**Background**
A supplier of survey equipment sells to river authorities and hydrological services, which fit their own depth sounders and current profilers. They need an unmanned hydrological survey boat, battery-driven and steered from the bank, for rivers and lakes where a crewed boat is slow or unsafe.

**Goals**
- Carry 15 kg of instruments: a sounder with an M56 neck, a 50 mm body and a length of 168 mm, or a profiler with eight 1/4 inch studs on a 144 mm circle. Both take 12 V and speak RS-232.
- Reach 3 m/s. Run 45 minutes at that speed and 3 hours at 1 to 2 m/s.
- Turn on the spot.
- Keep the sounder's face under water at every speed.
- Send depths with position, and a forward view, over 800 m of open water.
- Let the user change the drive battery on the bank without tools.

**Constraints**
- At most 1,300 x 700 x 550 mm, to fit an estate car, and 30 kg without payload, for two people to carry.
- Fresh water, rain and stony banks. Electrics and drive sealed to IP67.
- Flooded, it must still float with its full payload.
- Striking a stone at 1 m/s may cost a cheap outer part, but must not open the hull.
- The drive stops within 2 seconds of a lost signal, and can be made safe by hand from outside.
- 120 boats a year, at a works cost of 4,000 euros or less without the survey instrument.
- The maker is a small marine-equipment workshop. It can pay for one set of dedicated moulding tools; everything else must be made without moulds or dies. Two fitters do all the assembly.

The designer's answer:

## What the river asks

The pieces add up to about 26.5 kg, so I size for that, and for 41.5 kg with payload.

- **Stone:** a drive hit off centre feels about 26 kg of the loaded boat. At 1 m/s that is 13 J. Over some 30 mm of give the peak is 2 x 13 / 0.031 = 840 N, an estimate.
- **Energy:** 45 minutes at full power, 620 W, take 465 Wh.
- **Flooding:** 41.5 kg must float with the cabin full.

## Hull and instrument well

1. **Three bodies under one deck.** A single body 236 mm wide would float 41.5 kg with its deck nearly awash, and the outer bodies, 254 mm off centre, give more than ten times its waterplane stiffness in roll. A catamaran with two 200 mm bodies fits the 700 mm limit, but leaves the instrument hanging unprotected in the gap. The trimaran puts it inside the middle body.

2. **An open well with a ledge.** The instrument plate lies on a ledge at z = 315 (z from the bottom of the propeller guards). With a 4 mm plate and a 168 mm sounder, the face is at 151, 9 mm above the keel's lowest line, so flat ground meets the keel first. A pointed stone can still reach it. That stays open: the ledge must rise, at some cost in depth, or the buyer be asked whether the sounder may be risked. The same plate has the profiler's eight holes.

3. **One rotomoulded HDPE hull, 4 mm thick.** This takes the one tooling budget. Hand-laid glass fibre costs too many hours, and two thermoformed halves need a long watertight seam. The well widens both ways from its ledge, so the two shells can part there. The walls of the well and the tunnels, which shrink onto the mould, have at least 2.5 degrees of draft. Glue holds poorly on polyethylene, so fittings are screwed, welded or wedged.

4. **Foam for the flooded case.** Twelve polyethylene blocks of 1.15 L wedge into the outer bodies, and about 17 L of polyurethane is poured into the bow. It reaches aft to the well, under the camera's nuts and cable. Kept ahead of the well it would be 11.8 L, which leaves 41 L in all against 41.5 kg, and the boat would sink.

## Drives that steer

5. **Two pods, no rudder.** One larger drive with a rudder can't turn the boat on the spot. Two pods 506 mm apart, at 128 N each in opposite directions, for the two seconds of peak current, give 128 x 0.506 = 65 N m. Inboard motors would need shaft holes under water. The pods hang on the transom, where the lowest holes in the hull are about 145 mm above the keel.

6. **Brushed motors, direct drive.** Each gives 0.7 N m at 3,500 rpm, which is 257 W. The propeller is 118 mm across with 63 mm pitch: 3,500 / 60 x 0.063 = 3.7 m/s, which leaves 18% slip at 3 m/s. A slower, larger propeller needs a reducer, and the guard has only 11.7 mm to the keel. Bought motor kits and plain reversing controllers serve the cost; brushes are the price.

7. **Bearings and seals.** A wave spring holds the shaft on its tail bearing with 170 N, more than the 128 N of thrust astern. On the drive that pushes ahead in a turn on the spot, the two add up to 298 N, against about 4.6 kN of dynamic rating for a 6000 bearing. Two lip seals stand behind a 0.5 mm grease gap.

8. **Struts clamped by hand tools.** A 25 mm tube of 6061-T6 slides 23.5 mm down and 11.7 mm up. Fully down, 840 N at shaft height bends it at the collar's lower edge: 840 N x 239 mm / 1,074 mm³ = 187 MPa, below its yield of about 240. Spacers stop the clamp's ears after 0.6 mm.

9. **Knees inside the hull.** A 4 mm polyethylene transom would flex under this moment. A 5 mm knee of stainless steel 316 carries it from each backing plate, of the same steel, to the carrying handle's aft screw, 260 mm forward. Aluminium 5052 would save 0.8 kg in all, but it softens beside the weld and yields there near 90 MPa, where a stone can bring 171.

10. **Guards that may bend.** A turned ring on three plate arms surrounds each propeller, and the boat rests on the rings and its keel ashore. A hit low on the rim loads two arms with 560 N each: with their ends free, 560 N x 38 mm / 64 mm³ = 333 MPa, where 5052-H32 yields near 190. So they should yield before the full 840 N, which the stone test must show, and are the cheap part that the brief allows to be lost.

## Cabin, power and stopping

11. **One hatch for the cabin.** Its 192 mm opening passes the 80 x 170 mm drive battery, whose diagonal is 188 mm. Lifted 64 mm, the battery slides aft between the control box's screws and the GNSS module's cradle, with 5 mm to spare in height. A quarter-turn latch and hook-and-loop straps need no tools.

12. **Two batteries.** The motors take 2 x 24 V x 12.5 A = 600 W; with the rest I allow 620 W. A 25.2 V, 24 Ah lithium battery holds 605 Wh, and still 484 Wh when it has aged to 80% of its capacity; one of 20 Ah would then last only 39 minutes. A cheap 12 V lead-acid battery feeds the instruments, clear of the motors' noise.

13. **A chassis on the bench.** A 4 mm aluminium plate cools the controllers and carries the battery tray and control box. It screws to four spin-welded bosses. Cables enter the box through sealed, coded sockets.

14. **Two ways to stop.** A latching button in the well's wall breaks the relays' coil supply. A second microcontroller opens the coils' return when the radio's kill channel drops out. Total thrust ahead is held to 70 N, since more would lift the bow further.

15. **Cables.** A 12 mm cable leaves each strut through a gland, arches with slack for the strut's travel, and enters the deck through another. A 10 mm cable runs from the deck connector to the sounder.

## Making 120 a year

- **Nylon powder printing:** hatch frame and lid, handles, propellers, control box. None needs a mould.
- **Laser cutting, with bending where needed:** knees, backing plates, guard arms, heat plate, instrument plate, bow plate, camera bracket.
- **Turning:** pod ends, sleeves, struts, sockets, shafts, guard rings.
- **Milling:** transom brackets, latch handle.
- **Bought:** motor kits, bearings, seals, batteries, controllers, radios, sounder, glands, sockets.

## Assembly and service

1. Mould, rout and drill the hull. Weld in the bosses, wedge in the blocks, pour the bow foam.
2. Build each drive on the bench: tail with leads, rotor, nose, tie bolts, guard arms, propeller, guard ring, bracket.
3. Pass the knees through the hatch opening, then screw on the drives from outside.
4. Lower in the chassis; fit deck fittings and control box.
5. Fit hatch frame, batteries, lid and instrument plate.
6. Test for leaks, rotation and every stop.

In service, the drive battery lifts out by its loop, the lead-acid battery charges in place, and a pod opens with four bolts once its propeller and guard are off. Seals and brushes are wearing parts.

## Check against the brief

- **15 kg and both instruments:** interfaces met (56.5 mm hole for the neck, eight of 6.6 mm on a 144 mm circle, 12 V and RS-232); carrying 15 kg is to be tested. I estimate 3.9 degrees of trim by the head at full payload.
- **3 m/s:** to be tested. I haven't worked out hull resistance, which must stay within the 70 N of thrust.
- **45 minutes:** to be tested. On paper it is 605 / 620 = 0.98 h or 58 minutes. To keep 45 minutes at 80% of its capacity the battery must hold 465 / 0.8 = 581 Wh when new, which it does.
- **3 hours at cruise:** to be tested; it allows 202 W, or 161 W at 80% of the battery's capacity.
- **Turning on the spot:** to be tested.
- **Sounder under water:** to be tested. I estimate 55 mm of depth at 7 degrees, the worst trim by the stern.
- **800 m link and forward view:** to be tested. The aerials stand under the deck, close to the water, so the link's loss must be worked out before release; they may need a mast.
- **Battery change without tools:** met. The 5 mm to spare on the battery's way out is to be tried on the first moulded hull.
- **Size:** met, 1,142 x 636 x 460 mm against 1,300 x 700 x 550 over its solid parts, with the pods in line with the hull. The motor cables' arches and fully lowered struts bring the height to just under 500 mm.
- **Mass:** met, about 26.5 kg against 30 by the sum of the pieces. The handles stand forward of the centre of mass, so the empty boat hangs pods down. If that hinders carrying, they must move aft.
- **Floating flooded:** to be tested. To have a tenth in hand it needs 41.5 x 1.1 = 45.7 L, and I estimate 46 L.
- **Stone:** to be tested. With the struts fully down, the knee sees 840 N x 263 mm / 1,613 mm³ = 137 MPa beside its weld, where stainless steel 316 yields near 205. The pad's own stiffness, which I don't count, helps. A hit on the guard's lower rim has a longer lever, until the guard's arms bend. The shaft is then 263 mm below the plate's middle and the rim 65 mm lower still, so the worst is 137 x 328 / 263 = 171 MPa. The strut then sees 187 x 304 / 239 = 238 MPa, hardly below its yield, and may bend. It isn't the cheap part, so it needs a thicker wall unless the arms are shown to bend first.
- **IP67:** to be tested.
- **Stop on lost signal:** to be tested; the aim is one second. **Stop by hand:** met by the button.
- **Cost:** not costed; parts and hours are to be priced against 4,000 euros. One mould set, printed nylon, brushed motors and the lead-acid battery serve it.
- **120 a year by two fitters:** not shown; the assembly hours are to be added up.

design.py (build123d, millimetres) builds the pieces and their assembly, and ends with product, the parts list, where each made piece names the folder of its shop programs. Its other words: bodies: what moves as one, the first standing still; joins: how the copies of a body hold; joints: a tree, each at 0 in the pose drawn; after: joints that move first; holds_by: the pair that keeps a setting, or hand, or load; stops: copies that meet at the end of a range; cables: drawn only; order: each copy with the way it comes from, and how far; show: about six seconds of the product at work; stands: false if it is held, hung or bolted down; slings: cloth or cord fast to two bodies; carries: the load of its use; yearly: how many are made in a year; spec: the ratings, loads, sizes and flows of such a product; turn: leaves its place by turning; drives: what moves each axis; tools: tool points with their payload; balances: it walks, flies, swims or balances. Part 1 of 4:

FILE: design.py
"""Unmanned hydrological survey boat: a rotomoulded trimaran with two outboard motor pods. x forward from the transom, y to port, z up."""
import functools
import math

from build123d import *


# ---------------------------------------------------------------- Hull
LENGTH, HALF_BEAM, BOW_R = 980, 310, 575
WALL = 4
DECK_Z, KNUCKLE_Z, BAND_Z, CHINE_Z, KEEL_Z, TUNNEL_Z = 386, 336, 317, 154, 141, 294
MIDDLE_Y, MIDDLE_Z = 118, 166  # chine of the middle body
CORE_DRAFT = math.tan(math.radians(2.5))  # on the walls that shrink onto the mould, in the well and the tunnels
SHOULDER_W, TUMBLE_W, TUMBLE_SHARE = 88, 20, 0.58
EDGE_R, MOUTH_R, ROOT_R = 6, 10, 3
POOLING = 0.6  # the melt builds up a little in the corners
BOW_LIP, BOW_LIP_R = [(309, -55), (338, 38)], 12  # height and slope below and above the blunt face
PARALLEL_X, STATIONS = 405, 26
# Rows: x, half beam, deck at the middle and at the shoulder, outer chine (y, z), roof of the tunnels, chine (y, z) and keel of the middle body
LINES = [
    (0, HALF_BEAM, DECK_Z, DECK_Z, 307, CHINE_Z, TUNNEL_Z, MIDDLE_Y, MIDDLE_Z, KEEL_Z),
    (480, HALF_BEAM, DECK_Z, DECK_Z, 307, CHINE_Z, TUNNEL_Z, MIDDLE_Y, MIDDLE_Z, KEEL_Z),
    (560, 309, DECK_Z, DECK_Z, 305, 160, TUNNEL_Z, MIDDLE_Y, MIDDLE_Z, KEEL_Z),  # the run of tunnels and middle body toward the bow
    (640, 307, DECK_Z, 384, 297, 172, TUNNEL_Z, 106, 190, 160),  # a fine entry keeps the buoyancy aft, under the pods' weight
    (700, 304, DECK_Z, 382, 288, 188, TUNNEL_Z, 84, 224, 194),
    (765, 299, DECK_Z, 379, 275, 217, 295, 66, 252, 226),
    (820, 288, 384, 372, 262, 247, 298, 56, 268, 247),
    (870, 271, 379, 365, 248, 272, 301, 50, 281, 265),
    (925, 241, 366, 350, 228, 296, 306, 48, 294, 285),
    (985, 198, 340, 340, 186, 306, 310, 46, 308, 308),
]
TUNNEL_Y = 195.5  # outer wall of the tunnels, at their roof
STRUT_X, STRUT_Y, AXIS_Z = -50, 253, 65
PAD_T, PAD_H, PAD_Z = 11, 60, 304
PADS = [(0, 120), (STRUT_Y, 94), (-STRUT_Y, 94)]  # y, width
PAD_HOLES = [(y, PAD_Z + z) for y in (-44, 44) for z in (-11, 11)]
HATCH_X, PLINTH_R, PLINTH_Z, OPENING_R = 204, 135, 398, 112.5
WELL_X, WELL_R, LEDGE_Z = 535, 123.5, 315
SHAFT_R = 88  # the well below its ledge, with a flared mouth that calms the flow
RECESS_X, RECESS_W, RECESS_Z = 840, 64, 349
GLAND_X, GLAND_Y = 72, 187
BEACON_AT, OUTLET_X, CAMERA_X = (389, 153), 370, 748
FOREDECK_Z = 384.6  # the deck has begun to fall at the camera
FITTING_HOLE, GROMMET_HOLE = 20.5, 7
GROMMET_BARB, GROMMET_LEAD_IN = 0.6, 0.5
GROMMET_HEAD, GROMMET_BORE, GROMMET_SQUEEZE = 9, 3, 0.3  # the camera's grommet is drawn free: it stands so far over its hole, a side, and over the deck
STOP_AROUND, STOP_Z, STOP_THREAD = 225, 350, 16  # the stop button, in the well's aft starboard wall, where a hand finds it and no bank or quay does
STOP_SEAL, STOP_SEAL_GAP, STOP_HEAD_D, STOP_OUT, STOP_IN = (22, 3), 2.6, 24, 20, 32  # its washer's diameter and thickness, free and squeezed
RIVET_NUTS = {4: (6, 8.5, 17), 5: (7, 9.5, 19)}  # thread: body, head, length
# Dimples in the bottom give the cabin four flat seats for its bosses and two higher rests under the batteries
SEAT_XS, SEAT_Y, SEAT_Z, FLOOR_Z, REST_X = (HATCH_X - 52, HATCH_X + 52), 70, 172, 183, 362
REST_GAP = 1  # room for the wall's scatter; the chassis' arms settle on the rests under the batteries
BOSSES = [(x, y) for x in SEAT_XS for y in (SEAT_Y, -SEAT_Y)]
DIMPLES = [(*at, SEAT_Z, 16) for at in BOSSES] + [(REST_X, y, FLOOR_Z - REST_GAP, 11) for y in (SEAT_Y, -SEAT_Y)]  # x, y, top inside, radius
DIMPLE_SLOPE = 30
FOAM_FROM, FOAM_L, FOAM_Y, FOAM_TIP_Z, FOAM_ROOT_R = 84, 80, 254, 180, 12
FOAM_INBOARD = (0, 0, 0, 0, 0, 1.2)  # the side has begun to draw in at the foremost block
FOAM_SECTION = [(50.3, 165), (53, 336), (24, 365), (18, 282), (-55.5, 282), (-50, 165)]  # outboard, height: 1 a side over the room's
BOW_FOAM_X, BOW_FOAM_TILT = 783, 55  # the poured foam's free face: where it meets the deck, just ahead of the camera, and its lean, which takes it under the camera's nuts and cable
FOAM_LYING = FOAM_L / 2 + (FOAM_SECTION[0][1] + FOAM_SECTION[2][1]) / 2 - FOAM_TIP_Z  # how far its middle moves forward as it is laid down

# ---------------------------------------------------------------- Pod (z along the shaft, 0 under the strut, x up)
POD_R, SLEEVE_BORE = 43, 78
NOSE_TIP, NOSE_FULL, SEAM, SLEEVE_END, CONE_END, TAIL_END = -112, -49, -37, 20, 73, 80
NOSE_TIP_R, NECK_R, PILOT_D = 30.5, 24, 22
SPIGOT_L, SPIGOT_R = 6, SLEEVE_BORE / 2 - 0.06  # with room for zinc and anodising; the pod's inside
O_RING_SEAT_D, O_RING_SEAT_L, POD_CORD = 80.4, 2.1, 1.5
BEARING_ID, BEARING_OD, BEARING_W = 10, 26, 8  # bearing 6000
NOSE_BEARING, TAIL_BEARING, PRESS, SLIP = -101, 55, 0.01, 0.02
PRELOAD_GAP = 4  # room for the wave spring, whose preload is more than the thrust astern
SEAL_OD, SEAL_W, SEAL_FLOOR = 22, 7, 78  # DIN 3760 seal 10 x 22 x 7
NOSE_ROOM_R, TAIL_ROOM_R, BRUSH_FLOOR = 31, 29, 42
NOSE_WALL, HOLLOW_FROM, HOLLOW_D = 3, -50, 78  # beyond the tie bolts' threads the nose is hollowed to this wall
TIE_R, TIE_SEAT, TIE_POCKET_D, TIE_L, TIE_THREAD = 35.5, 27, 10, 70, 13
BRUSH_SCREW_R, SPIDER_SCREW_R = 22, 17.5
STACK_FROM, STACK_TO, ARMATURE_R, MAGNET_R, MAGNET_ARC = -30, 4, 30, 30.7, 62
SLOTS, SLOT_FLOOR_R, SLOT_TOP_R, SLOT_CORNER_R, SLOT_MOUTH, SLOT_LINER, TOOTH_W = 12, 12, 26.5, 1, 2.5, 0.2, 4
END_TURN_H, END_TURN_R = 12, 11  # height and rounding of the winding's heads
COMMUTATOR_FROM, COMMUTATOR_TO, COMMUTATOR_R, BRUSH_Z = 22, 37, 12, 32
COMMUTATOR_BORE, COMMUTATOR_PRESS = 13, 0.04  # on a ground seat, against a shoulder; the stack passes over it to its knurl
BRUSH, BRUSH_WEAR, BRUSH_BEVEL = (14, 7, 7), 6, 1.5  # their pigtails stop the brushes after this wear
LEAD_IN_R, LEAD_IN_L = COMMUTATOR_R - BRUSH_WEAR + 1, 14  # the commutator's cone lifts new brushes from that stop as the rotor goes in
SHAFT_D, WAIST_D, SHAFT_END, HUB_THREAD, PIN_Z, PIN_D, PIN_L = 14, 12, 127, 6, 94, 3, 24
TRACK_END, HUB_SEAT_D = 86, 9  # beyond the seals' track the shaft is thinner, so that its pin hole passes clear of their lips
LEAD_HOLE_D, LEAD_Y = 18, 5.3
COIL_R, COIL_TOP, COIL_PITCH, COIL_TURNS = 6, 218, 30, 4.5  # the leads' spare length, coiled in the strut
BAFFLE_T, BAFFLE_GAP, BAFFLE_TUBE_R, BAFFLE_END, BOLT_SLEEVE_D, TONGUE_L, TONGUE_ARC = 1.2, 1, 24.3, 26.5, 7, 15, 26
BELL_GAP = 1.3  # between the baffle and the winding's head
SPIDER_T, ARM_W = 8, 6
RING_R, RING_WALL, RING_FROM, RING_L = 65, 3, 79, 51
HUB_FROM, HUB_L, HUB_R, PITCH, BLADES = 91, 26, 21, 63, 3  # the pitch loads the motor to 0.7 N m at 3 m/s
WIDE_WASHER, HUB_RECESS, HUB_FLOAT = (6.4, 18, 1.6), 1, 0.2  # ISO 7093 M6; the nut clamps it on the shaft's step, and the hub floats between it and the pin
THREAD_FROM = HUB_FROM + HUB_L - HUB_RECESS + HUB_FLOAT
BLADE = [(14, 26, 6), (25, 39, 4.8), (36, 50, 3.8), (45, 51, 3), (52, 42, 2.4), (56, 29, 2), (59, 12, 1.6)]  # radius, chord, thickness
BLADE_EDGE = 1

# ---------------------------------------------------------------- Strut and bracket (heights of the strut and its socket above the shaft)
STRUT_D, STRUT_BORE, STRUT_TOP, STRUT_SHOULDER, STRUT_FOOT = 25, 17, 280, 61, 47
STRUT_THREAD, GLAND_THREAD, FINE_PITCH = 22, 20, 1.5
STRUT_CORE, BUNG_Z, BUNG_L, POTTING_L = GLAND_THREAD - FINE_PITCH, STRUT_TOP - 45, 8, 22  # the bung lies on a ledge and carries the resin
SOCKET_BORE = STRUT_D + 0.15  # room for the drawn tube's tolerance and the sealant
SOCKET_R, SOCKET_FOOT, SOCKET_TOP, SOCKET_CHAMFER = 17, 38, 79, (3, 4)
BRACKET_Z, BRACKET_H, BRACKET_W, BRACKET_T, COLLAR_R = 301, 41, 74, 5, 16
RUBBER_T, RUBBER_GAP = 1, 0.85  # gaskets under the brackets and the handles, free and squeezed
BRACKET_BACK = -STRUT_X - PAD_T - RUBBER_GAP
BRACKET_HOLES = [(y, z) for y in (-30, 30) for z in (-11, 11)]
COLLAR_BORE, EAR_X, EAR_Y, EAR_R, SLIT_W = STRUT_D + 0.05, -28, 11.5, 3, 14
CLAMP_HOLES = [(-21, z) for z in (-11.5, 11.5)]
SPACER_D, CLAMP_TRAVEL = 9, 0.6  # the ears close so far and no further
STRUT_DOWN, STRUT_UP = AXIS_Z + STRUT_TOP - BRACKET_Z - BRACKET_H / 2, 11.7  # until the gland meets the bracket, and the guard the keel
BACKING_T, HANDLE_PLATE, TRANSOM_PLATE = 8, (212, 24, 6), (78, 44, 6)
KEEPER_HOLES = [(0, z) for z in (-11, 11)]  # countersunk screws under the gasket keep the knee in place with the drive off
TRANSOM_PLATE_HOLES, TRANSOM_PLATE_KEEPERS = ([(y, z + BRACKET_Z - PAD_Z) for y, z in holes] for holes in (BRACKET_HOLES, KEEPER_HOLES))
KNEE_T, KNEE_R, KNEE_Y, KNEE_TAB = 5, 6.5, 266, (36, 11)  # the tab's length, and its width beyond the screw
KNEE_HAUNCH, KNEE_WAIST, KNEE_TIP = (25, 337), (200, 325), 16  # the web deepens beside its weld, then tapers as the moment does
KNEE_SLOT, CLIP_T, CLIP_W, CLIP_PLAY, CLIP_BARREL = (12, 8), 0.8, 17, 1.5, (9, 3.5)  # the U-nut slides over the slot to meet the screw, whatever the hull's scatter

# ---------------------------------------------------------------- Hatch (z = 0 on the plinth)
FRAME_R, FRAME_TOP, FRAME_SCREW_R, FRAME_SCREWS = 128, 7, 121, 8
CLEAR_R, LID_R, LID_T, SILL_Z, SILL_UNDER, CATCH_Z = 96, 108, 4, -1.05, -4, -10
CATCH, CATCH_R = [(-19, SILL_UNDER), (0, CATCH_Z), (10, CATCH_Z), (14, SILL_UNDER)], 16  # the cam's ramp and pad under the sill, and their inner radius about the latch
SPONGE_T, SPONGE_GAP, GASKET_R = 2, 1.35, (114, 126.5)
LID_SEAL_R, LID_SEAL_T = (100, 105), 6  # sponge of 20 kPa
RIM_R, LID_RIB_T, LID_RIB_LOW, LID_RIB_H, LID_RIB_RUN, LID_RIB_XS = 92, 3, 6, 28, 24, (-58, 0, 50)  # ribs under the lid
HINGE_X, HINGE_Y, HINGE_Z, KNUCKLE_R, KNUCKLE_W, LUG_W = 117, 31, 11, 3.8, 10, 5
LATCH_X, STEM_D, SQUARE, CAM_T, CAM_W, CAM_NOSE, CAM_TAIL = -85, 10, 7, 2.5, 14, 21, 16
TEE_UNDER, LATCH_TOP = FRAME_TOP + 4.5, FRAME_TOP + 8  # a fingertip goes under the bar
STOP_REACH, CAM_PLAY, CAM_BEVEL = 19, 0.2, (3, 1.5)  # the bevel's width and height
LEAF_FROM, LEAF_RISE, LEAF_GAP = 78, 5.5, 0.5  # the hinge's leaves: where they rise from the lid, their height at its edge, their gap over the frame
LID_OPEN = 105  # two cords stay it there, clear of the deck connector
STAY_D, STAY_KNOT_D, STAY_EYE_D, STAY_X, STAY_DROP = 3, 7, 4, 12, 86
STAY_LUG, STAY_EYE_DOWN = (8, 15, 12), 6  # thickness, width and height
FRAME_STAY, LID_STAY = (103.5, SILL_UNDER), (74, FRAME_TOP - LID_T)  # y and z of the lugs' roots

# ---------------------------------------------------------------- Deck fittings
HANDLE_X, HANDLE_SPAN, HANDLE_KNEE, HANDLE_W, HANDLE_T, HANDLE_BLEND = 355, 188, 80, 25, 5, 1.5
HANDLE_HOLES = [(x * HANDLE_SPAN / 2, 0) for x in (-1, 1)]
HANDLE_HEEL, STRIP_WAIST = HANDLE_KNEE - 5, (120, 14)  # the backing strip's narrow middle
STRIP_KEEPERS = [(x * (HANDLE_SPAN / 2 - 12), 0) for x in (-1, 1)]  # countersunk screws under the feet keep the strip in place
GRIP_R, GRIP_Z, GRIP_ARC, GRIP_RIBS, GRIP, RIB_H = 150, 51, 49, 12, (22, 18), 0.6
SHOULDER_SLOPE = math.degrees(math.atan2((1 - TUMBLE_SHARE) * (DECK_Z - KNUCKLE_Z), SHOULDER_W - TUMBLE_W))
HANDLE_ALONG = 30  # down the shoulder from the edge of the flat deck
BASE_D, BASE_H, BASE_GROOVE = 52, 9, (29.6, 36.2, 1.9)
PLATE_R, PLATE_T, PLATE_SCREW_R, STUD_CIRCLE_R, SOUNDER_D, PLATE_CABLE_X = 117, 4, 109, 72, 56, -62
NOTCH = (38, 30, 5)  # the plate lifts out past the stop button
BOW_PLATE_T, BOW_PLATE_R = 4, 9
BOW_HOLES = [(865, 0), (947, 13), (947, -13)]
EYE_X, EYE_SPAN, EYE_D, EYE_H, EYE_BEND = 907, 50, 7, 29, 12
YOKE_W, YOKE_L, YOKE_T, PIVOT_Z, YOKE_TOP, YOKE_SCREW_Y = 36, 18, 1.5, 30, 42, 10
TILT, TILT_PIN_R = 45, 13
CAMERA_R, CAMERA_SPAN, CAMERA_BLEND, CAP_T, CAP_SEAM = 9.5, 18, 1, 4, 0.6  # its two barrels and their end caps

# ---------------------------------------------------------------- Cabin, all of it
HEAT_T, HEAT_FROM, HEAT_HALF, HEAT_WINDOW, HEAT_ARMS, BOSS_HOLE = 4, 77, 82, (130, 100), (281, 428, 44, 74), 8  # the arms: from x, to x, from y, to y
TRAY_X, TRAY_L, TRAY_W, TRAY_T, TRAY_POCKET = 275, 160, 192, 8, 3
TRAY_SCREWS = [(x, y) for x in (376, 419) for y in (-59, 59)]  # none under the lithium battery, whose strap holds that end down
DRIVE_BATTERY, DRIVE_BATTERY_X = (80, 170, 105), 320  # lifted out between the control box's screws and the GNSS cradle
LEAD_BATTERY, LEAD_BATTERY_X = (65, 151, 94), 397
LOOP_X, LOOP_SPAN, LOOP_H = -22, 100, 30  # the drive battery's lifting loop, under the hatch's opening
STRAP_W, STRAP_T = 20, 1.5
STRAPS = [(DRIVE_BATTERY_X, DRIVE_BATTERY), (LEAD_BATTERY_X, LEAD_BATTERY)]
ESC, ESC_X, ESC_Y, ESC_EAR, ESC_FIN = (56, 40, 18), 99, 42, 33, 12
BOX_X, BOX, BOX_WALL, BOX_FLOOR, BOX_R, BOX_RIM = 198, (150, 114, 58), 2.5, 3, 10, 7  # under the hatch, which its cover passes
BOX_SCREWS = [(x, y) for x in (-66.5, 66.5) for y in (-48.5, 48.5)]
BOX_LUGS, BOX_LUG = [(2, y) for y in (-65, 65)], (16, 4)  # width, thickness
COVER_T, SWITCHES = 6, {"main switch": (-50, 16), "instrument switch": (-50, -16)}
# Sockets in the box's sides: x and side. Each is coded, and takes only its own plug; a flat keeps it from turning, and a socket spanner has room round its nut
SOCKET_Z, POWER_THREAD, SIGNAL_THREAD, SOCKET_FLAT = 35, 20, 12, 0.7
POWER_SOCKETS = {"port drive": (20, 1), "starboard drive": (8, -1), "drive battery": (42, -1)}
SIGNAL_SOCKETS = {"positioning": (-48, 1), "camera": (-28, 1), "beacon": (-8, 1), "outlet": (-48, -1), "instrument battery": (-22, -1), "stop": (48, 1)}
AERIAL_Y, AERIAL_Z, AERIAL_OUT, AERIAL_H = 33, 42, 11, 149
BOARD, BOARD_X, BOARD_Z = (104, 96, 1.6), 6, 11
BOARD_HOLES = [(BOARD_X + x, y) for x in (-48, 48) for y in (-44, 44)]
# Fuses, screw terminals (plus, minus) and plugs on the board
DRIVE_FUSES = {"port drive": (36, 33), "starboard drive": (36, -11)}
TERMINALS = {"port drive": [(41, 15), (41, 4)], "starboard drive": [(41, -29), (41, -40)], "drive battery": [(52, -3), (52, -22)]}
PLUGS = {"positioning": (-39, 35), "camera": (-28, 35), "beacon": (-14, 35), "outlet": (-36, -35), "instrument battery": (-21, -36), "port drive": (8, 42), "starboard drive": (8, -42),
         "main switch": (-21, 24), "instrument switch": (-21, -24), "receiver": (-42, -6.5), "data radio": (-42, 7), "stop": (32, 42)}
BATTERY_PITCH = 5  # JST NV, the instrument battery's plug
GNSS, GNSS_Y, CRADLE_T = (50, 16), 62, 2.5  # diameter, height
KEY_X, KEY_W, KEY_H, KEY_PLAY = HATCH_X + FRAME_SCREW_R - OUTLET_X, 16, 6, 0.3  # the cradle's tail, which fits over the hatch's foremost rivet nut
HEAT_Z = FLOOR_Z + HEAT_T
BATTERY_Z, COVER_Z = HEAT_Z + TRAY_T - TRAY_POCKET, HEAT_Z + BOX[2]

BELOW, ABOVE = (Align.CENTER, Align.CENTER, Align.MAX), (Align.CENTER, Align.CENTER, Align.MIN)
SIDES = (1, -1)  # port, starboard


def polar(r, angle):
    return r * math.cos(math.radians(angle)), r * math.sin(math.radians(angle))


def facing(at, normal):
    """The place of a piece whose z points along the normal."""
    return Location(Plane(at, z_dir=normal))


def outline(points, plane=Plane.XZ):
    """A face through the points. A third number bends the way to that point into an arc of that radius, clockwise if positive."""
    with BuildSketch(plane) as sketch:
        with BuildLine():
            for a, b in zip(points, points[1:] + points[:1]):
                RadiusArc(a[:2], b[:2], b[2]) if len(b) > 2 else Line(a[:2], b[:2])
        make_face()
    return sketch.sketch


def ring(bore, outside, height, z=0):
    with BuildPart() as part:
        with BuildSketch(Plane.XY.offset(z)):
            Circle(outside / 2)
            Circle(bore / 2, mode=Mode.SUBTRACT)
        extrude(amount=height)
    return part.part


# ================================================================ Hull
def faired(x):
    """The lines at x, on curves that pass through the rows and never overshoot them."""
    rates = [[(v - u) / (b[0] - a[0]) for u, v in zip(a, b)] for a, b in zip(LINES, LINES[1:])]
    slopes = [rates[0], *([2 * p * q / (p + q) if p * q > 0 else 0 for p, q in zip(a, b)] for a, b in zip(rates, rates[1:])), rates[-1]]
    k = min(sum(row[0] <= x for row in LINES), len(rates)) - 1
    h = LINES[k + 1][0] - LINES[k][0]
    t = (x - LINES[k][0]) / h
    return [(1 + 2 * t) * (1 - t) ** 2 * a + t * (1 - t) ** 2 * h * p + t * t * (3 - 2 * t) * b + t * t * (t - 1) * h * q
            for a, b, p, q in zip(LINES[k], LINES[k + 1], slopes[k], slopes[k + 1])]


def corners(x):
    """The corners of the frame at x, from the keel round, each with the length that its radius takes from both sides."""
    _, beam, crown, edge, chine_y, chine_z, roof, middle_y, middle_z, keel = faired(x)
    taper, depth = beam / HALF_BEAM, (roof - chine_z) / (TUNNEL_Z - CHINE_Z)
    inner_y = (TUNNEL_Y + CORE_DRAFT * (TUNNEL_Z - CHINE_Z)) * taper + (beam - chine_y - 3) / 4
    half = [
        (0, keel, 8), (middle_y, middle_z, 7),  # middle body
        (133 * taper, roof, 31), (TUNNEL_Y * taper - 14 * (1 - depth), roof, 30),  # tunnel
        (inner_y, chine_z, 7), ((inner_y + chine_y) / 2, chine_z - 3 - 10 * depth, 6), (chine_y, chine_z, 7),  # outer body
        (beam, BAND_Z, 9), (beam, KNUCKLE_Z, 5),  # side
        (beam - TUMBLE_W, KNUCKLE_Z + TUMBLE_SHARE * (edge - KNUCKLE_Z), 20), (beam - SHOULDER_W, edge, 17), (0, crown, 105),  # deck
    ]
    return [(Vector(x, y, z), cut) for y, z, cut in half + [(-y, z, cut) for y, z, cut in half[-2:0:-1]]]


def frame(x, inset):
    """The hull's outline at x, or the outline that lies the inset behind the sloping skin."""
    here, ahead, astern, rounds = corners(x), corners(x + 2), corners(x - 2), []
    for i, (p, cut) in enumerate(here):
        (before, cut_before), (after, cut_after) = here[i - 1], here[(i + 1) % len(here)]
        a, b = p - before, after - p
        cut *= min(1, 0.92 * a.length / (cut + cut_before), 0.92 * b.length / (cut + cut_after))
        a, b, drift = a.normalized(), b.normalized(), (ahead[i][0] - astern[i][0]) / 4
        normal_a, normal_b = (Vector(0, -v.Z, v.Y) for v in (a, b))
        in_a, in_b = (inset * math.hypot(1, n.dot(drift)) for n in (normal_a, normal_b))
        turn = math.atan2(a.cross(b).X, a.dot(b))
        bent = abs(turn) > 1e-6
        p += normal_a * in_a + a * ((in_a * math.cos(turn) - in_b) / math.sin(turn) if bent else 0)
        cut -= (in_a + in_b) / 2 * math.tan(turn / 2)
        pull = cut * (1 + 2 * math.tan(turn / 4) ** 2) / 3
        rounds.append(Edge.make_bezier(p - a * cut, p - a * pull, p + b * pull, p + b * cut) if bent else Edge.make_line(p - a * cut, p + b * cut))
    return Wire([e for r, s in zip(rounds, rounds[1:] + rounds[:1]) for e in (r, Edge.make_line(r @ 1, s @ 0))])


def well_section(inset):
    """Radii and heights of the instrument well, which widens both ways from its ledge."""
    low, high = KEEL_Z - 40, DECK_Z + 30
    shaft = [(SHAFT_R + CORE_DRAFT * (LEDGE_Z - z) + inset, z) for z in (low, LEDGE_Z - inset)]
    mouth = [(WELL_R + CORE_DRAFT * (z - DECK_Z) + inset, z) for z in (LEDGE_Z - inset, high)]
    return [(0, low), *shaft, *mouth, (0, high)]


def dimple_section(top, radius, inset):
    """Radii and heights of a dimple, whose top is given inside the cabin."""
    low, high = KEEL_Z - 10, top - WALL + inset
    radius += inset * math.tan(math.radians(45 - DIMPLE_SLOPE / 2))
    return [(0, low), (radius + (high - low) * math.tan(math.radians(DIMPLE_SLOPE)), low), (radius, high), (0, high)]


def forebody(inset):
    return Solid.make_loft([frame(PARALLEL_X + (LINES[-1][0] - PARALLEL_X) * k / (STATIONS - 1), inset) for k in range(STATIONS)])


def bow_section(inset):
    """Radii and heights of the blunt bow, about an upright axis."""
    (low, rake), (high, rise) = ((z - math.copysign(1, a) * inset * math.tan(math.radians(45 - abs(a) / 2)), math.tan(math.radians(a))) for z, a in BOW_LIP)
    r = BOW_R - inset
    return [(0, low + r * rake), (r, low), (r, high), (0, high + r * rise)]


@functools.cache
def hull_body(inset):
    """All that the skin encloses, or with an inset the room behind it."""
    pool = POOLING if inset else 0
    outside = lambda r: r - inset + pool
    inside = lambda r: r + inset - pool
    with BuildPart() as body:
        # Forebody and blunt bow
        add(forebody(inset))
        with BuildSketch(Plane.XZ.move(Pos(LENGTH - BOW_R, 0))) as bow:
            Polygon(*bow_section(inset), align=None)
            fillet(bow.vertices().group_by(Axis.X)[-1], outside(BOW_LIP_R))
        revolve(axis=Axis((LENGTH - BOW_R, 0, 0), (0, 0, -1)), mode=Mode.INTERSECT)
        # Parallel afterbody with three pads on the transom
        extrude(Face(frame(PARALLEL_X, inset)), PARALLEL_X - inset, dir=(-1, 0, 0))
        fillet(body.faces().sort_by(Axis.X)[0].edges(), outside(EDGE_R))
        with BuildSketch(Plane.YZ.offset(inset)):
            for y, width in PADS:
                with Locations((y, PAD_Z)):
                    RectangleRounded(width - 2 * inset - pool, PAD_H - 2 * inset - pool, EDGE_R + 2 - inset)
        extrude(amount=-PAD_T)
        fillet([e for e in body.edges(Select.LAST) if abs(e.center().X - inset) < 0.01], inside(ROOT_R))
        fillet(body.edges().group_by(Axis.X)[0], outside(EDGE_R))
        # Instrument well with its ledge
        with BuildSketch(Plane.XZ.move(Pos(WELL_X, 0))) as well:
            Polygon(*well_section(inset), align=None)
            fillet(well.vertices().group_by(Axis.Y)[1].sort_by(Axis.X)[-1], inside(ROOT_R))
            fillet(well.vertices().group_by(Axis.Y)[1].sort_by(Axis.X)[0], outside(MOUTH_R))
        revolve(axis=Axis((WELL_X, 0, 0), (0, 0, 1)), mode=Mode.SUBTRACT)
        fillet([e for e in body.edges(Select.LAST) if e.bounding_box().min.Z > KNUCKLE_Z or e.bounding_box().max.Z < MIDDLE_Z + 10], outside(MOUTH_R))
        # Seats and rests in the bottom
        for x, y, top, radius in DIMPLES:
            with BuildSketch(Plane.XZ.offset(-y).move(Pos(x, 0))) as dimple:
                Polygon(*dimple_section(top, radius, inset), align=None)
                fillet(dimple.vertices().group_by(Axis.Y)[-1].sort_by(Axis.X)[-1], inside(ROOT_R))
            revolve(axis=Axis((x, y, 0), (0, 0, 1)), mode=Mode.SUBTRACT)
            fillet([e for e in body.edges(Select.LAST) if e.bounding_box().max.Z < MIDDLE_Z - 4 + inset and e.bounding_box().size.X > radius], outside(EDGE_R))
        # Plinth of the hatch
        with BuildSketch(Plane.XY.offset(PLINTH_Z - inset)):
            with Locations((HATCH_X, 0)):
                Circle(PLINTH_R - inset)
        extrude(amount=-20)
        fillet([e for e in body.edges(Select.LAST) if e.bounding_box().max.Z < DECK_Z + 1], inside(ROOT_R + 1))
        fillet(body.edges().sort_by(Axis.Z)[-1], outside(EDGE_R))
        # Recess of the bow eye
        with Locations((RECESS_X - inset, 0, RECESS_Z - inset)):
            recess = Box(200, RECESS_W + 2 * inset, 100, align=(Align.MIN, Align.CENTER, Align.MIN), mode=Mode.PRIVATE)
        before, recess = body.part, recess.fillet(inside(2 * ROOT_R), recess.edges())
        add(recess, mode=Mode.SUBTRACT)
        fillet(new_edges(before, recess, combined=body.part), outside(EDGE_R))
    return body.part


HATCH = Pos(HATCH_X, 0, PLINTH_Z)
HANDLES = [Pos(HANDLE_X, s * (HALF_BEAM - SHOULDER_W), DECK_Z) * Rot(-s * SHOULDER_SLOPE, 0, 0) * Pos(0, s * HANDLE_ALONG, 0) for s in SIDES]
HANDLE_FEET = [place * Pos(*at) for place in HANDLES for at in HANDLE_HOLES]
BRACKET_FEET = [facing((-PAD_T, s * STRUT_Y + y, BRACKET_Z + z), (-1, 0, 0)) for s in SIDES for y, z in BRACKET_HOLES]
KNEE_KEEPERS = [facing((-PAD_T, s * STRUT_Y + y, BRACKET_Z + z), (-1, 0, 0)) for s in SIDES for y, z in KEEPER_HOLES]
HANDLE_KEEPERS = [place * Pos(*at) for place in HANDLES for at in STRIP_KEEPERS]
STOP = Pos(WELL_X, 0, STOP_Z) * Rot(0, 0, STOP_AROUND) * facing((WELL_R + CORE_DRAFT * (STOP_Z - DECK_Z), 0, 0), (-1, 0, CORE_DRAFT))
PAD_NUTS = [facing((-PAD_T, y, z), (-1, 0, 0)) for y, z in PAD_HOLES]
HATCH_NUTS = [HATCH * Pos(*polar(FRAME_SCREW_R, 360 * k / FRAME_SCREWS)) for k in range(FRAME_SCREWS)]
WELL_NUTS = [Pos(WELL_X, 0, LEDGE_Z) * Pos(*polar(PLATE_SCREW_R, 90 * k)) for k in range(4)]
BOW_NUTS = [Pos(x, y, RECESS_Z) for x, y in BOW_HOLES]
CAMERA_NUTS = [Pos(CAMERA_X, s * YOKE_SCREW_Y, FOREDECK_Z) for s in SIDES]
DECK_NUTS = HATCH_NUTS + WELL_NUTS + BOW_NUTS + CAMERA_NUTS
FITTINGS = [Pos(*at, DECK_Z) for at in ((GLAND_X, GLAND_Y), (GLAND_X, -GLAND_Y), BEACON_AT, (OUTLET_X, 0))]
# Places, diameter, countersink
HULL_HOLES = [(DECK_NUTS, *RIVET_NUTS[4][:2]), (PAD_NUTS, *RIVET_NUTS[5][:2]), (HANDLE_FEET + BRACKET_FEET, 6.6, 0),
              (KNEE_KEEPERS, 4.5, 9), (HANDLE_KEEPERS, 3.4, 6.7), (FITTINGS, FITTING_HOLE, 0), ([STOP], STOP_THREAD + 0.2, 0), ([Pos(CAMERA_X, 0, FOREDECK_Z)], GROMMET_HOLE, GROMMET_HEAD)]


def wall_hole(d, sink):
    rim = [(d / 2, (d - sink) / 2), (sink / 2 + 1, 1)] if sink else [(d / 2, 1)]
    with BuildPart() as hole:
        revolve(outline([(0, -2 * WALL), (d / 2, -2 * WALL), *rim, (0, 1)]), Axis.Z)
    return hole.part


def make_hull():
    with BuildPart() as hull:
        add(hull_body(0))
        add(hull_body(WALL), mode=Mode.SUBTRACT)
        add([place * wall_hole(d, sink) for places, d, sink in [([HATCH], 2 * OPENING_R, 0), *HULL_HOLES] for place in places], mode=Mode.SUBTRACT)
    return hull.part


def make_foam_block():
    """It wedges in the outer body, and its tongue springs in under the deck's shoulder. With the bow's foam, twelve of them float the flooded boat and its payload."""
    with BuildPart() as foam:
        with BuildSketch() as section:
            Polygon(*FOAM_SECTION, align=None)
            fillet(section.vertices().sort_by_distance(FOAM_SECTION[3])[0], FOAM_ROOT_R)
        extrude(amount=FOAM_L)
    return foam.part


def make_bow_foam():
    """Poured through the hatch, with the hull tilted 35 degrees bow down. It rises round the bow eye's rivet nuts, which key it, and up to the foremost foam blocks."""
    body, _, length = RIVET_NUTS[4]
    with BuildPart() as foam:
        add(hull_body(WALL))
        with Locations(Pos(BOW_FOAM_X, 0, DECK_Z) * Rot(0, BOW_FOAM_TILT, 0)):
            Box(LENGTH / 2, 3 * HALF_BEAM, LENGTH, align=(Align.MIN, Align.CENTER, Align.CENTER), mode=Mode.INTERSECT)
        # The foam blocks dam the outer bodies
        with Locations(*[(FOAM_FROM + len(FOAM_INBOARD) * FOAM_L, s * FOAM_Y, 0) for s in SIDES]):
            Box(LENGTH, 2 * (HALF_BEAM - FOAM_Y), LENGTH, align=(Align.MAX, Align.CENTER, Align.CENTER), mode=Mode.SUBTRACT)
        with Locations(*BOW_NUTS):
            Cylinder(body / 2, length, align=BELOW, mode=Mode.SUBTRACT)
    return foam.part


FOAM_PLACES = [(FOAM_FROM + (i + 0.5) * FOAM_L, s * (FOAM_Y - inboard)) for s in SIDES for i, inboard in enumerate(FOAM_INBOARD)]


# ================================================================ Pod
NOSE_FLANK_R = ((NOSE_FULL - NOSE_TIP - NOSE_TIP_R) ** 2 + POD_R ** 2 - NOSE_TIP_R ** 2) / (2 * (POD_R - NOSE_TIP_R))
NOSE_BLEND = math.degrees(math.atan2(NOSE_TIP + NOSE_TIP_R - NOSE_FULL, NOSE_FLANK_R - POD_R))
NOSE_FACE, TAIL_FACE, PILOT_END = SEAM + SPIGOT_L, SLEEVE_END - SPIGOT_L, TAIL_END + SPIDER_T
SEAT_R, JOURNAL_R = BEARING_OD / 2, BEARING_ID / 2
NOSE_DOME = [(0, NOSE_TIP), (polar(NOSE_TIP_R, NOSE_BLEND)[0], NOSE_TIP + NOSE_TIP_R + polar(NOSE_TIP_R, NOSE_BLEND)[1], -NOSE_TIP_R), (POD_R, NOSE_FULL, -NOSE_FLANK_R)]
NOSE_SPIGOT = [(SPIGOT_R - 0.5, NOSE_FACE), (SPIGOT_R, NOSE_FACE - 1), (SPIGOT_R, SEAM), (POD_R - 0.5, SEAM), (POD_R, SEAM - 0.5)]
HOLLOW_R = NOSE_FLANK_R - NOSE_WALL


def on_hollow(r):
    """Where the nose's inside, parallel to its flank, has that radius."""
    return r, NOSE_FULL - math.sqrt(HOLLOW_R ** 2 - (r + NOSE_FLANK_R - POD_R) ** 2)


NOSE_HOLLOW = [(NOSE_ROOM_R, HOLLOW_FROM), (HOLLOW_D / 2, HOLLOW_FROM), on_hollow(HOLLOW_D / 2), (*on_hollow(NOSE_ROOM_R), HOLLOW_R), (SEAT_R + 9, NOSE_BEARING + BEARING_W)]
NOSE_ROOM = [(NOSE_ROOM_R, NOSE_FACE), *NOSE_HOLLOW, (SEAT_R + 0.5, NOSE_BEARING + BEARING_W),
             (SEAT_R, NOSE_BEARING + BEARING_W - 0.5), (SEAT_R, NOSE_BEARING - PRELOAD_GAP), (10.5, NOSE_BEARING - PRELOAD_GAP), (10.5, NOSE_BEARING - PRELOAD_GAP - 0.5)]
TAIL_SPIGOT = [(SPIGOT_R - 0.5, TAIL_FACE), (SPIGOT_R, TAIL_FACE + 1), (SPIGOT_R, SLEEVE_END), (POD_R - 0.5, SLEEVE_END), (POD_R, SLEEVE_END + 0.5)]
TAIL_CONE = [(PILOT_D / 2 - 0.5, PILOT_END), (PILOT_D / 2, PILOT_END - 0.5), (PILOT_D / 2, TAIL_END), (NECK_R, TAIL_END), (NECK_R, CONE_END), (POD_R, SLEEVE_END + 2)]
TAIL_ROOM = [(TAIL_ROOM_R + 2.5, TAIL_FACE), (TAIL_ROOM_R, TAIL_FACE + 4), (TAIL_ROOM_R, BRUSH_FLOOR), (SEAT_R + 3, BRUSH_FLOOR), (SEAT_R + 3, TAIL_BEARING - 3),
             (SEAT_R - PRESS / 2, TAIL_BEARING), (SEAT_R - PRESS / 2, TAIL_BEARING + BEARING_W), (SEAL_OD / 2 + 0.4, TAIL_BEARING + BEARING_W), (SEAL_OD / 2, TAIL_BEARING + BEARING_W + 1), (SEAL_OD / 2, SEAL_FLOOR)]
PASSAGE_D = 11  # a narrow gap full of grease keeps silt and line from the seals
TIE_HOLES = [polar(TIE_R, 90 * k) for k in range(4)]
BRUSH_HOLES = [(0, s * BRUSH_SCREW_R) for s in SIDES]
SPIDER_HOLES = [polar(SPIDER_SCREW_R, 60 + 120 * k) for k in range(3)]
RING_SCREWS = [Rot(0, 0, 120 * k) * Pos(RING_R, 0, TAIL_END + SPIDER_T / 2) * Rot(0, 90, 0) for k in range(3)]
PITCHES = {3: 0.5, 4: 0.7, 5: 0.8, 6: 1, 8: 1.25}


def tapped(d, thread):
    """A blind tapped hole below z = 0: the thread, three pitches of core hole and the drill's point."""
    core, depth = (d - PITCHES[d]) / 2, thread + 3 * PITCHES[d]
    with BuildPart() as hole:
        revolve(outline([(0, 0), (d / 2, 0), (d / 2, -thread), (core, -thread), (core, -depth), (0, -depth - core * math.tan(math.radians(31)))]), Axis.Z)
    return hole.part


def make_pod_nose():
    with BuildPart() as nose:
        revolve(outline(NOSE_DOME + NOSE_SPIGOT[::-1] + NOSE_ROOM + [(0, NOSE_ROOM[-1][1])]), Axis.Z)
        with Locations(*[(x, y, NOSE_FACE) for x, y in TIE_HOLES]):
            add(tapped(4, TIE_THREAD), mode=Mode.SUBTRACT)
    return nose.part


def make_pod_tail():
    with BuildPart() as tail:
        revolve(outline(TAIL_SPIGOT + TAIL_CONE[::-1] + [(PASSAGE_D / 2, PILOT_END), (PASSAGE_D / 2, SEAL_FLOOR)] + TAIL_ROOM[::-1]), Axis.Z)
        with BuildSketch(Plane.XY.offset(TIE_SEAT)):
            with PolarLocations(TIE_R + TIE_POCKET_D, len(TIE_HOLES)):
                SlotCenterToCenter(2 * TIE_POCKET_D, TIE_POCKET_D)
        extrude(amount=CONE_END - TIE_SEAT, mode=Mode.SUBTRACT)
        with Locations(*[(x, y, TIE_SEAT) for x, y in TIE_HOLES]):
            Cylinder(4.5 / 2, TIE_SEAT, align=BELOW, mode=Mode.SUBTRACT)
        with Locations(*[(x, y, TAIL_END) for x, y in SPIDER_HOLES]):
            add(tapped(4, 10), mode=Mode.SUBTRACT)
        with Locations(*[Pos(x, y, BRUSH_FLOOR) * Rot(180, 0, 0) for x, y in BRUSH_HOLES]):
            add(tapped(3, 7), mode=Mode.SUBTRACT)
    return tail.part


SLEEVE_MOUTH = [(O_RING_SEAT_D / 2 + 0.3, 0), (O_RING_SEAT_D / 2, 0.5), (O_RING_SEAT_D / 2, O_RING_SEAT_L), (SLEEVE_BORE / 2, O_RING_SEAT_L)]  # radius, depth


def make_motor_sleeve():
    """The steel shell of the motor, which carries the magnets' flux."""
    with BuildPart() as sleeve:
        revolve(outline([(POD_R, SEAM), (POD_R, SLEEVE_END), *[(r, SLEEVE_END - z) for r, z in SLEEVE_MOUTH], *[(r, SEAM + z) for r, z in SLEEVE_MOUTH[::-1]]]), Axis.Z)
        Cylinder(LEAD_HOLE_D / 2, 2 * POD_R, rotation=(0, 90, 0), align=ABOVE, mode=Mode.SUBTRACT)
    return sleeve.part


SOCKET_SIDE = [(SOCKET_R - SOCKET_CHAMFER[0], SOCKET_TOP), (SOCKET_R, SOCKET_TOP - SOCKET_CHAMFER[1]), (SOCKET_R, SOCKET_FOOT)]


def make_strut_socket():
    """z up from the shaft; its saddle sits on the sleeve."""
    with BuildPart() as socket:
        revolve(outline([(0, SOCKET_TOP), *SOCKET_SIDE, (0, SOCKET_FOOT)]), Axis.Z)
        Cylinder(POD_R, 4 * POD_R, rotation=(0, 90, 0), mode=Mode.SUBTRACT)
        with Locations((0, 0, SOCKET_TOP)):
            CounterBoreHole(STRUT_THREAD / 2, SOCKET_BORE / 2, SOCKET_TOP - STRUT_SHOULDER)
    return socket.part


RELIEF_W, GLAND_DEPTH = 3, 14
STRUT_SPIGOT = [(STRUT_THREAD / 2 - 1, STRUT_FOOT), (STRUT_THREAD / 2, STRUT_FOOT + 1), (STRUT_THREAD / 2, STRUT_SHOULDER - RELIEF_W), (STRUT_THREAD / 2 - 1, STRUT_SHOULDER - RELIEF_W),
                (STRUT_THREAD / 2 - 1, STRUT_SHOULDER), (STRUT_D / 2 - 0.3, STRUT_SHOULDER), (STRUT_D / 2, STRUT_SHOULDER + 0.3)]


def make_strut():
    """Tube drawn to h9, screwed and bonded into the socket below, tapped M20 x 1.5 for the gland above."""
    with BuildPart() as strut:
        revolve(outline(STRUT_SPIGOT + [(STRUT_D / 2, STRUT_TOP - 0.5), (STRUT_D / 2 - 0.5, STRUT_TOP), (GLAND_THREAD / 2, STRUT_TOP), (GLAND_THREAD / 2, STRUT_TOP - GLAND_DEPTH),
                                        (STRUT_CORE / 2, STRUT_TOP - GLAND_DEPTH), (STRUT_CORE / 2, BUNG_Z), (STRUT_BORE / 2, BUNG_Z), (STRUT_BORE / 2, STRUT_FOOT)]), Axis.Z)
    return strut.part


BELL_R = END_TURN_R + BELL_GAP


def bell_ends(wall):
    """Where the bell over the winding's head leaves the baffle's flange and where it meets its tube, so far from its inside."""
    r, z = SLOT_TOP_R - END_TURN_R, STACK_TO + END_TURN_H - END_TURN_R
    flange, tube, arc = STACK_TO + BAFFLE_GAP + wall, BAFFLE_TUBE_R + wall, BELL_R + wall
    return (r + math.sqrt(arc ** 2 - (flange - z) ** 2), flange), (tube, z + math.sqrt(arc ** 2 - (tube - r) ** 2))


def make_lead_baffle():
    """Walls the motor's leads off from rotor and tie bolts. Its tongue keys it between two magnets and floors the lead hole."""
    outside, bore, face = SLEEVE_BORE / 2 - 0.25, ARMATURE_R + 1.2, STACK_TO + BAFFLE_GAP
    (inner_foot, inner_top), (outer_foot, outer_top) = bell_ends(0), bell_ends(BAFFLE_T)
    with BuildPart() as baffle:
        revolve(outline([(bore, STACK_TO), (outside, STACK_TO), (outside, face + BAFFLE_T), outer_foot, (*outer_top, -BELL_R - BAFFLE_T), (BAFFLE_TUBE_R + BAFFLE_T, BAFFLE_END),
                         (BAFFLE_TUBE_R, BAFFLE_END), inner_top, (*inner_foot, BELL_R), (bore, face)]), Axis.Z)
        tongue = outline([(bore, STACK_TO - TONGUE_L), (outside, STACK_TO - TONGUE_L), (outside, STACK_TO), (bore, STACK_TO)])
        revolve(tongue.rotate(Axis.Z, -TONGUE_ARC / 2), Axis.Z, TONGUE_ARC)
        with Locations((bore + BAFFLE_T, 0, 0)):
            Cylinder(LEAD_HOLE_D / 2, POD_R, rotation=(0, 90, 0), align=ABOVE, mode=Mode.SUBTRACT)
        # Sleeves for the tie bolts
        for places, start in ((TIE_HOLES[:1], STACK_TO - TONGUE_L), (TIE_HOLES[1:], STACK_TO)):
            with BuildSketch(Plane.XY.offset(start)):
                with Locations(*places):
                    Circle(BOLT_SLEEVE_D / 2)
                Circle(outside, mode=Mode.INTERSECT)
            extrude(amount=TAIL_FACE - 0.2 - start)
        with Locations(*[(x, y, TAIL_FACE) for x, y in TIE_HOLES]):
            Hole(4.5 / 2)
    return baffle.part


TRACK_R, HUB_SEAT_R, COMMUTATOR_SEAT_R, LEAD_IN_TIP = JOURNAL_R - SLIP / 2, HUB_SEAT_D / 2, (COMMUTATOR_BORE + COMMUTATOR_PRESS) / 2, COMMUTATOR_TO + LEAD_IN_L
HUB_RELIEF_R, HUB_RELIEF_W = HUB_THREAD / 2 - 0.7, 1.5
SHAFT_AFT = [(JOURNAL_R - 0.5, NOSE_BEARING), (JOURNAL_R, NOSE_BEARING + 0.5), (JOURNAL_R, NOSE_BEARING + BEARING_W), (WAIST_D / 2, NOSE_BEARING + BEARING_W),
             (WAIST_D / 2, STACK_FROM - 6), (SHAFT_D / 2, STACK_FROM - 2)]

SHAFT_FORE = [(HUB_THREAD / 2 - 0.6, SHAFT_END), (HUB_THREAD / 2, SHAFT_END - 0.6), (HUB_THREAD / 2, THREAD_FROM + HUB_RELIEF_W), (HUB_RELIEF_R, THREAD_FROM + HUB_RELIEF_W), (HUB_RELIEF_R, THREAD_FROM),
              (HUB_SEAT_R - 0.3, THREAD_FROM), (HUB_SEAT_R, THREAD_FROM - 1), (HUB_SEAT_R, TRACK_END + 2), (TRACK_R, TRACK_END), (TRACK_R, TAIL_BEARING),
              (WAIST_D / 2, TAIL_BEARING), (COMMUTATOR_SEAT_R, LEAD_IN_TIP), (COMMUTATOR_SEAT_R, COMMUTATOR_FROM), (SHAFT_D / 2, COMMUTATOR_FROM)]


def make_motor_shaft():
    """Knurled under the armature, ground at the commutator, bearings and seals, M6 at the propeller. It slides through the tail's bearing by hand, and the wave washer holds its shoulder against it."""
    with BuildPart() as shaft:
        revolve(outline([(0, NOSE_BEARING)] + SHAFT_AFT + SHAFT_FORE[::-1] + [(0, SHAFT_END)]), Axis.Z)
        with Locations((0, 0, PIN_Z)):
            Cylinder((PIN_D + 0.05) / 2, SHAFT_D, rotation=(0, 90, 0), mode=Mode.SUBTRACT)
    return shaft.part


def make_guard_spider():
    with BuildPart() as spider:
        with BuildSketch() as plan:
            Circle(NECK_R)
            with PolarLocations(RING_R / 2, 3):
                Rectangle(RING_R, ARM_W)
            Circle(RING_R - RING_WALL - 0.15, mode=Mode.INTERSECT)
            fillet([v for v in plan.vertices() if abs(abs(v.Y) - ARM_W / 2) < 0.01 and 0 < v.X < NECK_R or v.X < 0 and math.hypot(v.X, v.Y) < NECK_R + 1], 3)
            Circle(PILOT_D / 2 + 0.15, mode=Mode.SUBTRACT)
        extrude(amount=SPIDER_T)
        with Locations(*[(x, y, SPIDER_T) for x, y in SPIDER_HOLES]):
            CounterSinkHole(4.5 / 2, 9 / 2, counter_sink_angle=90)
        with Locations(*[Pos(0, 0, -TAIL_END) * place * Pos(0, 0, -RING_WALL) for place in RING_SCREWS]):
            add(tapped(3, 9), mode=Mode.SUBTRACT)
    return spider.part


RING_EDGE = 0.8


def make_guard_ring():
    with BuildPart() as guard:
        add(ring(2 * (RING_R - RING_WALL), 2 * RING_R, RING_L, RING_FROM))
        chamfer(guard.edges().filter_by(GeomType.CIRCLE), RING_EDGE)
        with Locations(*RING_SCREWS):
            CounterSinkHole(3.4 / 2, 6.7 / 2, depth=2 * RING_WALL, counter_sink_angle=90)
    return guard.part


def propeller(hand):
    """Right-handed for 1, left-handed for -1. The slot in the hub takes the drive pin, and the recess centres the washer."""
    sections = []
    for r, chord, thick in BLADE:
        pitched = Plane((r, 0, HUB_L / 2 + 1), x_dir=(0, 2 * math.pi * r, hand * PITCH), z_dir=(1, 0, 0))
        a, b, c, d = (pitched.from_local_coords((x * chord / 2, y * BLADE_EDGE / 2)) for x, y in ((-1, 1), (1, 1), (1, -1), (-1, -1)))
        back, face = (pitched.from_local_coords((0, s * thick / 2)) for s in SIDES)
        sections.append(Wire([Edge.make_spline([a, back, b]), Edge.make_line(b, c), Edge.make_spline([c, face, d]), Edge.make_line(d, a)]))
    blade = Solid.make_loft(sections)
    with BuildPart() as screw:
        revolve(outline([(0, 0), (HUB_R, 0), (HUB_R, HUB_L - 3), (HUB_R - 3, HUB_L, -3), (0, HUB_L)]), Axis.Z)
        with PolarLocations(0, BLADES, start_angle=60):
            add(blade)
        with Locations((0, 0, HUB_L)):
            CounterBoreHole(HUB_SEAT_R + 0.15, WIDE_WASHER[1] / 2 + 0.25, HUB_RECESS)
        with Locations(Pos(0, 0, 0) * Rot(180, 0, 0)):
            CounterSinkHole(HUB_SEAT_R + 0.15, HUB_SEAT_R + 0.8, counter_sink_angle=90)
        Box(PIN_L + 0.8, PIN_D + 0.3, PIN_Z - HUB_FROM + PIN_D / 2, align=ABOVE, mode=Mode.SUBTRACT)
    return screw.part


def make_port_propeller():
    return propeller(-1)


def make_starboard_propeller():
    return propeller(1)


def bracket_plan():
    with BuildSketch() as plan:
        Circle(COLLAR_R)
        Rectangle(BRACKET_BACK, 2 * COLLAR_R, align=(Align.MIN, Align.CENTER))
        Rectangle(-EAR_X, 2 * EAR_Y, align=(Align.MAX, Align.CENTER))
        with Locations((BRACKET_BACK, 0)):
            Rectangle(BRACKET_T, BRACKET_W, align=(Align.MAX, Align.CENTER))
        fillet([v for v in plan.vertices() if abs(v.X - BRACKET_BACK + BRACKET_T) < 0.01 and abs(v.Y) < COLLAR_R + 1], 8.5)
        fillet([v for v in plan.vertices() if EAR_X + 1 < v.X < 0 and abs(abs(v.Y) - EAR_Y) < 0.01], 8.5)
    return plan.sketch


def make_transom_bracket():
    """A slit collar on an arm; two bolts draw its ears down on their spacers, and so squeeze the strut."""
    with BuildPart() as bracket:
        extrude(bracket_plan(), BRACKET_H / 2, both=True)
        fillet(bracket.edges().filter_by(Axis.Y).group_by(Axis.X)[0], EAR_R)
        Cylinder(COLLAR_BORE / 2, BRACKET_H, mode=Mode.SUBTRACT)
        chamfer(bracket.edges(Select.LAST).filter_by(GeomType.CIRCLE), 0.5)
        Box(-EAR_X, SLIT_W, BRACKET_H, align=(Align.MAX, Align.CENTER, Align.CENTER), mode=Mode.SUBTRACT)
        with Locations(*[(BRACKET_BACK, y, z) for y, z in BRACKET_HOLES]):
            Cylinder(6.6 / 2, 3 * BRACKET_T, rotation=(0, 90, 0), mode=Mode.SUBTRACT)
        with Locations(*[(x, 0, z) for x, z in CLAMP_HOLES]):
            Cylinder(5.5 / 2, 3 * EAR_Y, rotation=(90, 0, 0), mode=Mode.SUBTRACT)
    return bracket.part


def make_clamp_spacer():
    """Stops the ears before they yield, however hard the bolt is turned."""
    return ring(5.5, SPACER_D, SLIT_W - CLAMP_TRAVEL)


def backing(size, holes, d, thickness):
    with BuildPart() as plate:
        with BuildSketch():
            RectangleRounded(*size)
            with Locations(*holes):
                Circle(d / 2, mode=Mode.SUBTRACT)
        extrude(amount=thickness)
    return plate.part


def make_transom_backing_plate():
    """Takes the bracket's screws behind the pad, and is welded to a knee."""
    with BuildPart() as plate:
        add(backing(TRANSOM_PLATE, TRANSOM_PLATE_HOLES, 6, BACKING_T))
        with Locations(*[(x, y, BACKING_T) for x, y in TRANSOM_PLATE_KEEPERS]):
            Hole(4 / 2)
    return plate.part


KNEE_SEATS = [foot * Pos(0, 0, -WALL - BACKING_T - CLIP_T) for foot in HANDLE_FEET[::2]]  # under the handles' strips, at their aft screws
KNEE_X, KNEE_SCREW, KNEE_BEND = WALL - PAD_T + BACKING_T, KNEE_SEATS[0].position, 90 - SHOULDER_SLOPE
KNEE_BEND_Y = KNEE_Y - KNEE_R + polar(KNEE_R, KNEE_BEND)[0]  # where the tab's underside turns into the bend
KNEE_REACH = (KNEE_BEND_Y - KNEE_SCREW.Y + polar(KNEE_T, KNEE_BEND)[0]) / math.sin(math.radians(KNEE_BEND))  # along the tab, from the bend to the screw
KNEE_TOP = KNEE_SCREW.Z - polar(KNEE_REACH, KNEE_BEND)[0] - polar(KNEE_R + KNEE_T, KNEE_BEND)[1]  # where the web turns into the bend
KNEE_TAB_XS = [KNEE_SCREW.X + s * KNEE_TAB[0] / 2 for s in (-1, 1)]
KNEE_WEB = [(KNEE_X, PAD_Z - TRANSOM_PLATE[1] / 2), KNEE_WAIST, (KNEE_TAB_XS[1], KNEE_TOP - KNEE_TIP), (KNEE_TAB_XS[1], KNEE_TOP), (KNEE_WAIST[0] - 20, KNEE_TOP), KNEE_HAUNCH,
            (KNEE_X, PAD_Z + TRANSOM_PLATE[1] / 2)]


def make_port_knee():
    """Carries the pod's moment from the backing plate to the deck, at the handle's aft foot, so that the transom's skin isn't bent. It is sized for 840 N on the guard: a stone met at 1 m/s."""
    with BuildPart() as knee:
        extrude(outline(KNEE_WEB, Plane.XZ.offset(-KNEE_Y)), KNEE_T, dir=(0, 1, 0))
        with BuildSketch(Plane.XY.offset(KNEE_TOP), mode=Mode.PRIVATE) as section:
            with Locations((KNEE_SCREW.X, KNEE_Y + KNEE_T / 2)):
                Rectangle(KNEE_TAB[0], KNEE_T)
        bend = Axis((0, KNEE_Y - KNEE_R, KNEE_TOP), (1, 0, 0))
        revolve(section.sketch, bend, KNEE_BEND)
        extrude(section.sketch.rotate(bend, KNEE_BEND), KNEE_REACH + KNEE_TAB[1])
        with BuildSketch(Plane(KNEE_SEATS[0])):
            SlotOverall(*KNEE_SLOT)
        extrude(amount=-KNEE_T, mode=Mode.SUBTRACT)
    return knee.part


def make_starboard_knee():
    return mirror(make_port_knee(), about=Plane.XZ)


def make_transom_gasket():
    return backing((BRACKET_W, BRACKET_H, 1), BRACKET_HOLES, 6.6, RUBBER_T)


# ================================================================ Hatch
LUG_YS = [s * (HINGE_Y + t * (KNUCKLE_W / 2 + 0.3 + LUG_W / 2)) for s in SIDES for t in SIDES]


def stay_lugs(y, root):
    thick, wide, high = STAY_LUG
    with BuildPart() as lugs:
        with BuildSketch(Plane.YZ):
            with Locations(*[(s * y, root) for s in SIDES]):
                Trapezoid(wide, high, 78, rotation=180, align=(Align.CENTER, Align.MIN))
        extrude(amount=thick / 2, both=True)
    return lugs.part


def stay_eyes(y, root):
    with BuildPart() as eyes:
        with Locations(*[(0, s * y, root - STAY_EYE_DOWN) for s in SIDES]):
            Cylinder(STAY_EYE_D / 2, STAY_LUG[0], rotation=(0, 90, 0))
    return eyes.part


def make_hatch_frame():
    with BuildPart() as hatch:
        revolve(outline([(FRAME_R, 0), (FRAME_R, FRAME_TOP - 2), (FRAME_R - 2, FRAME_TOP, -2), (LID_R + 1, FRAME_TOP), (LID_R + 1, SILL_Z), (CLEAR_R, SILL_Z), (CLEAR_R, SILL_UNDER),
                         (OPENING_R - 1.2, SILL_UNDER), (OPENING_R - 0.5, SILL_UNDER + 1), (OPENING_R - 0.5, 0), (GASKET_R[0] - 0.5, 0), (GASKET_R[0] - 0.5, SPONGE_GAP),
                         (GASKET_R[1] + 0.5, SPONGE_GAP), (GASKET_R[1] + 0.5, 0)]), Axis.Z)
        # The ramp begins above where the seal lifts the free cam, and draws it down onto the pad; its flank is concentric with the latch, so the cam never butts it
        catch = extrude(outline(CATCH, Plane.YZ.offset(-LID_R)), LID_R / 2, dir=(1, 0, 0), mode=Mode.PRIVATE)
        add((catch & ring(2 * CLEAR_R, 2 * LID_R, -CATCH_Z, CATCH_Z)) - Pos(LATCH_X, 0, 0) * Cylinder(CATCH_R, -4 * CATCH_Z, mode=Mode.PRIVATE))
        add(stay_lugs(*FRAME_STAY))
        add(stay_eyes(*FRAME_STAY), mode=Mode.SUBTRACT)
        for y in LUG_YS:
            with BuildSketch(Plane.XZ.offset(-y)):
                with Locations((HINGE_X, HINGE_Z)):
                    Circle(KNUCKLE_R)
                    Rectangle(2 * KNUCKLE_R, HINGE_Z - FRAME_TOP + 1, align=(Align.CENTER, Align.MAX))
                    Circle(PIN_D / 2 - 0.04, mode=Mode.SUBTRACT)
            extrude(amount=LUG_W / 2, both=True)
        with Locations((0, 0, FRAME_TOP)):
            with PolarLocations(FRAME_SCREW_R, FRAME_SCREWS):
                CounterSinkHole(4.5 / 2, 9 / 2, counter_sink_angle=90)
    return hatch.part
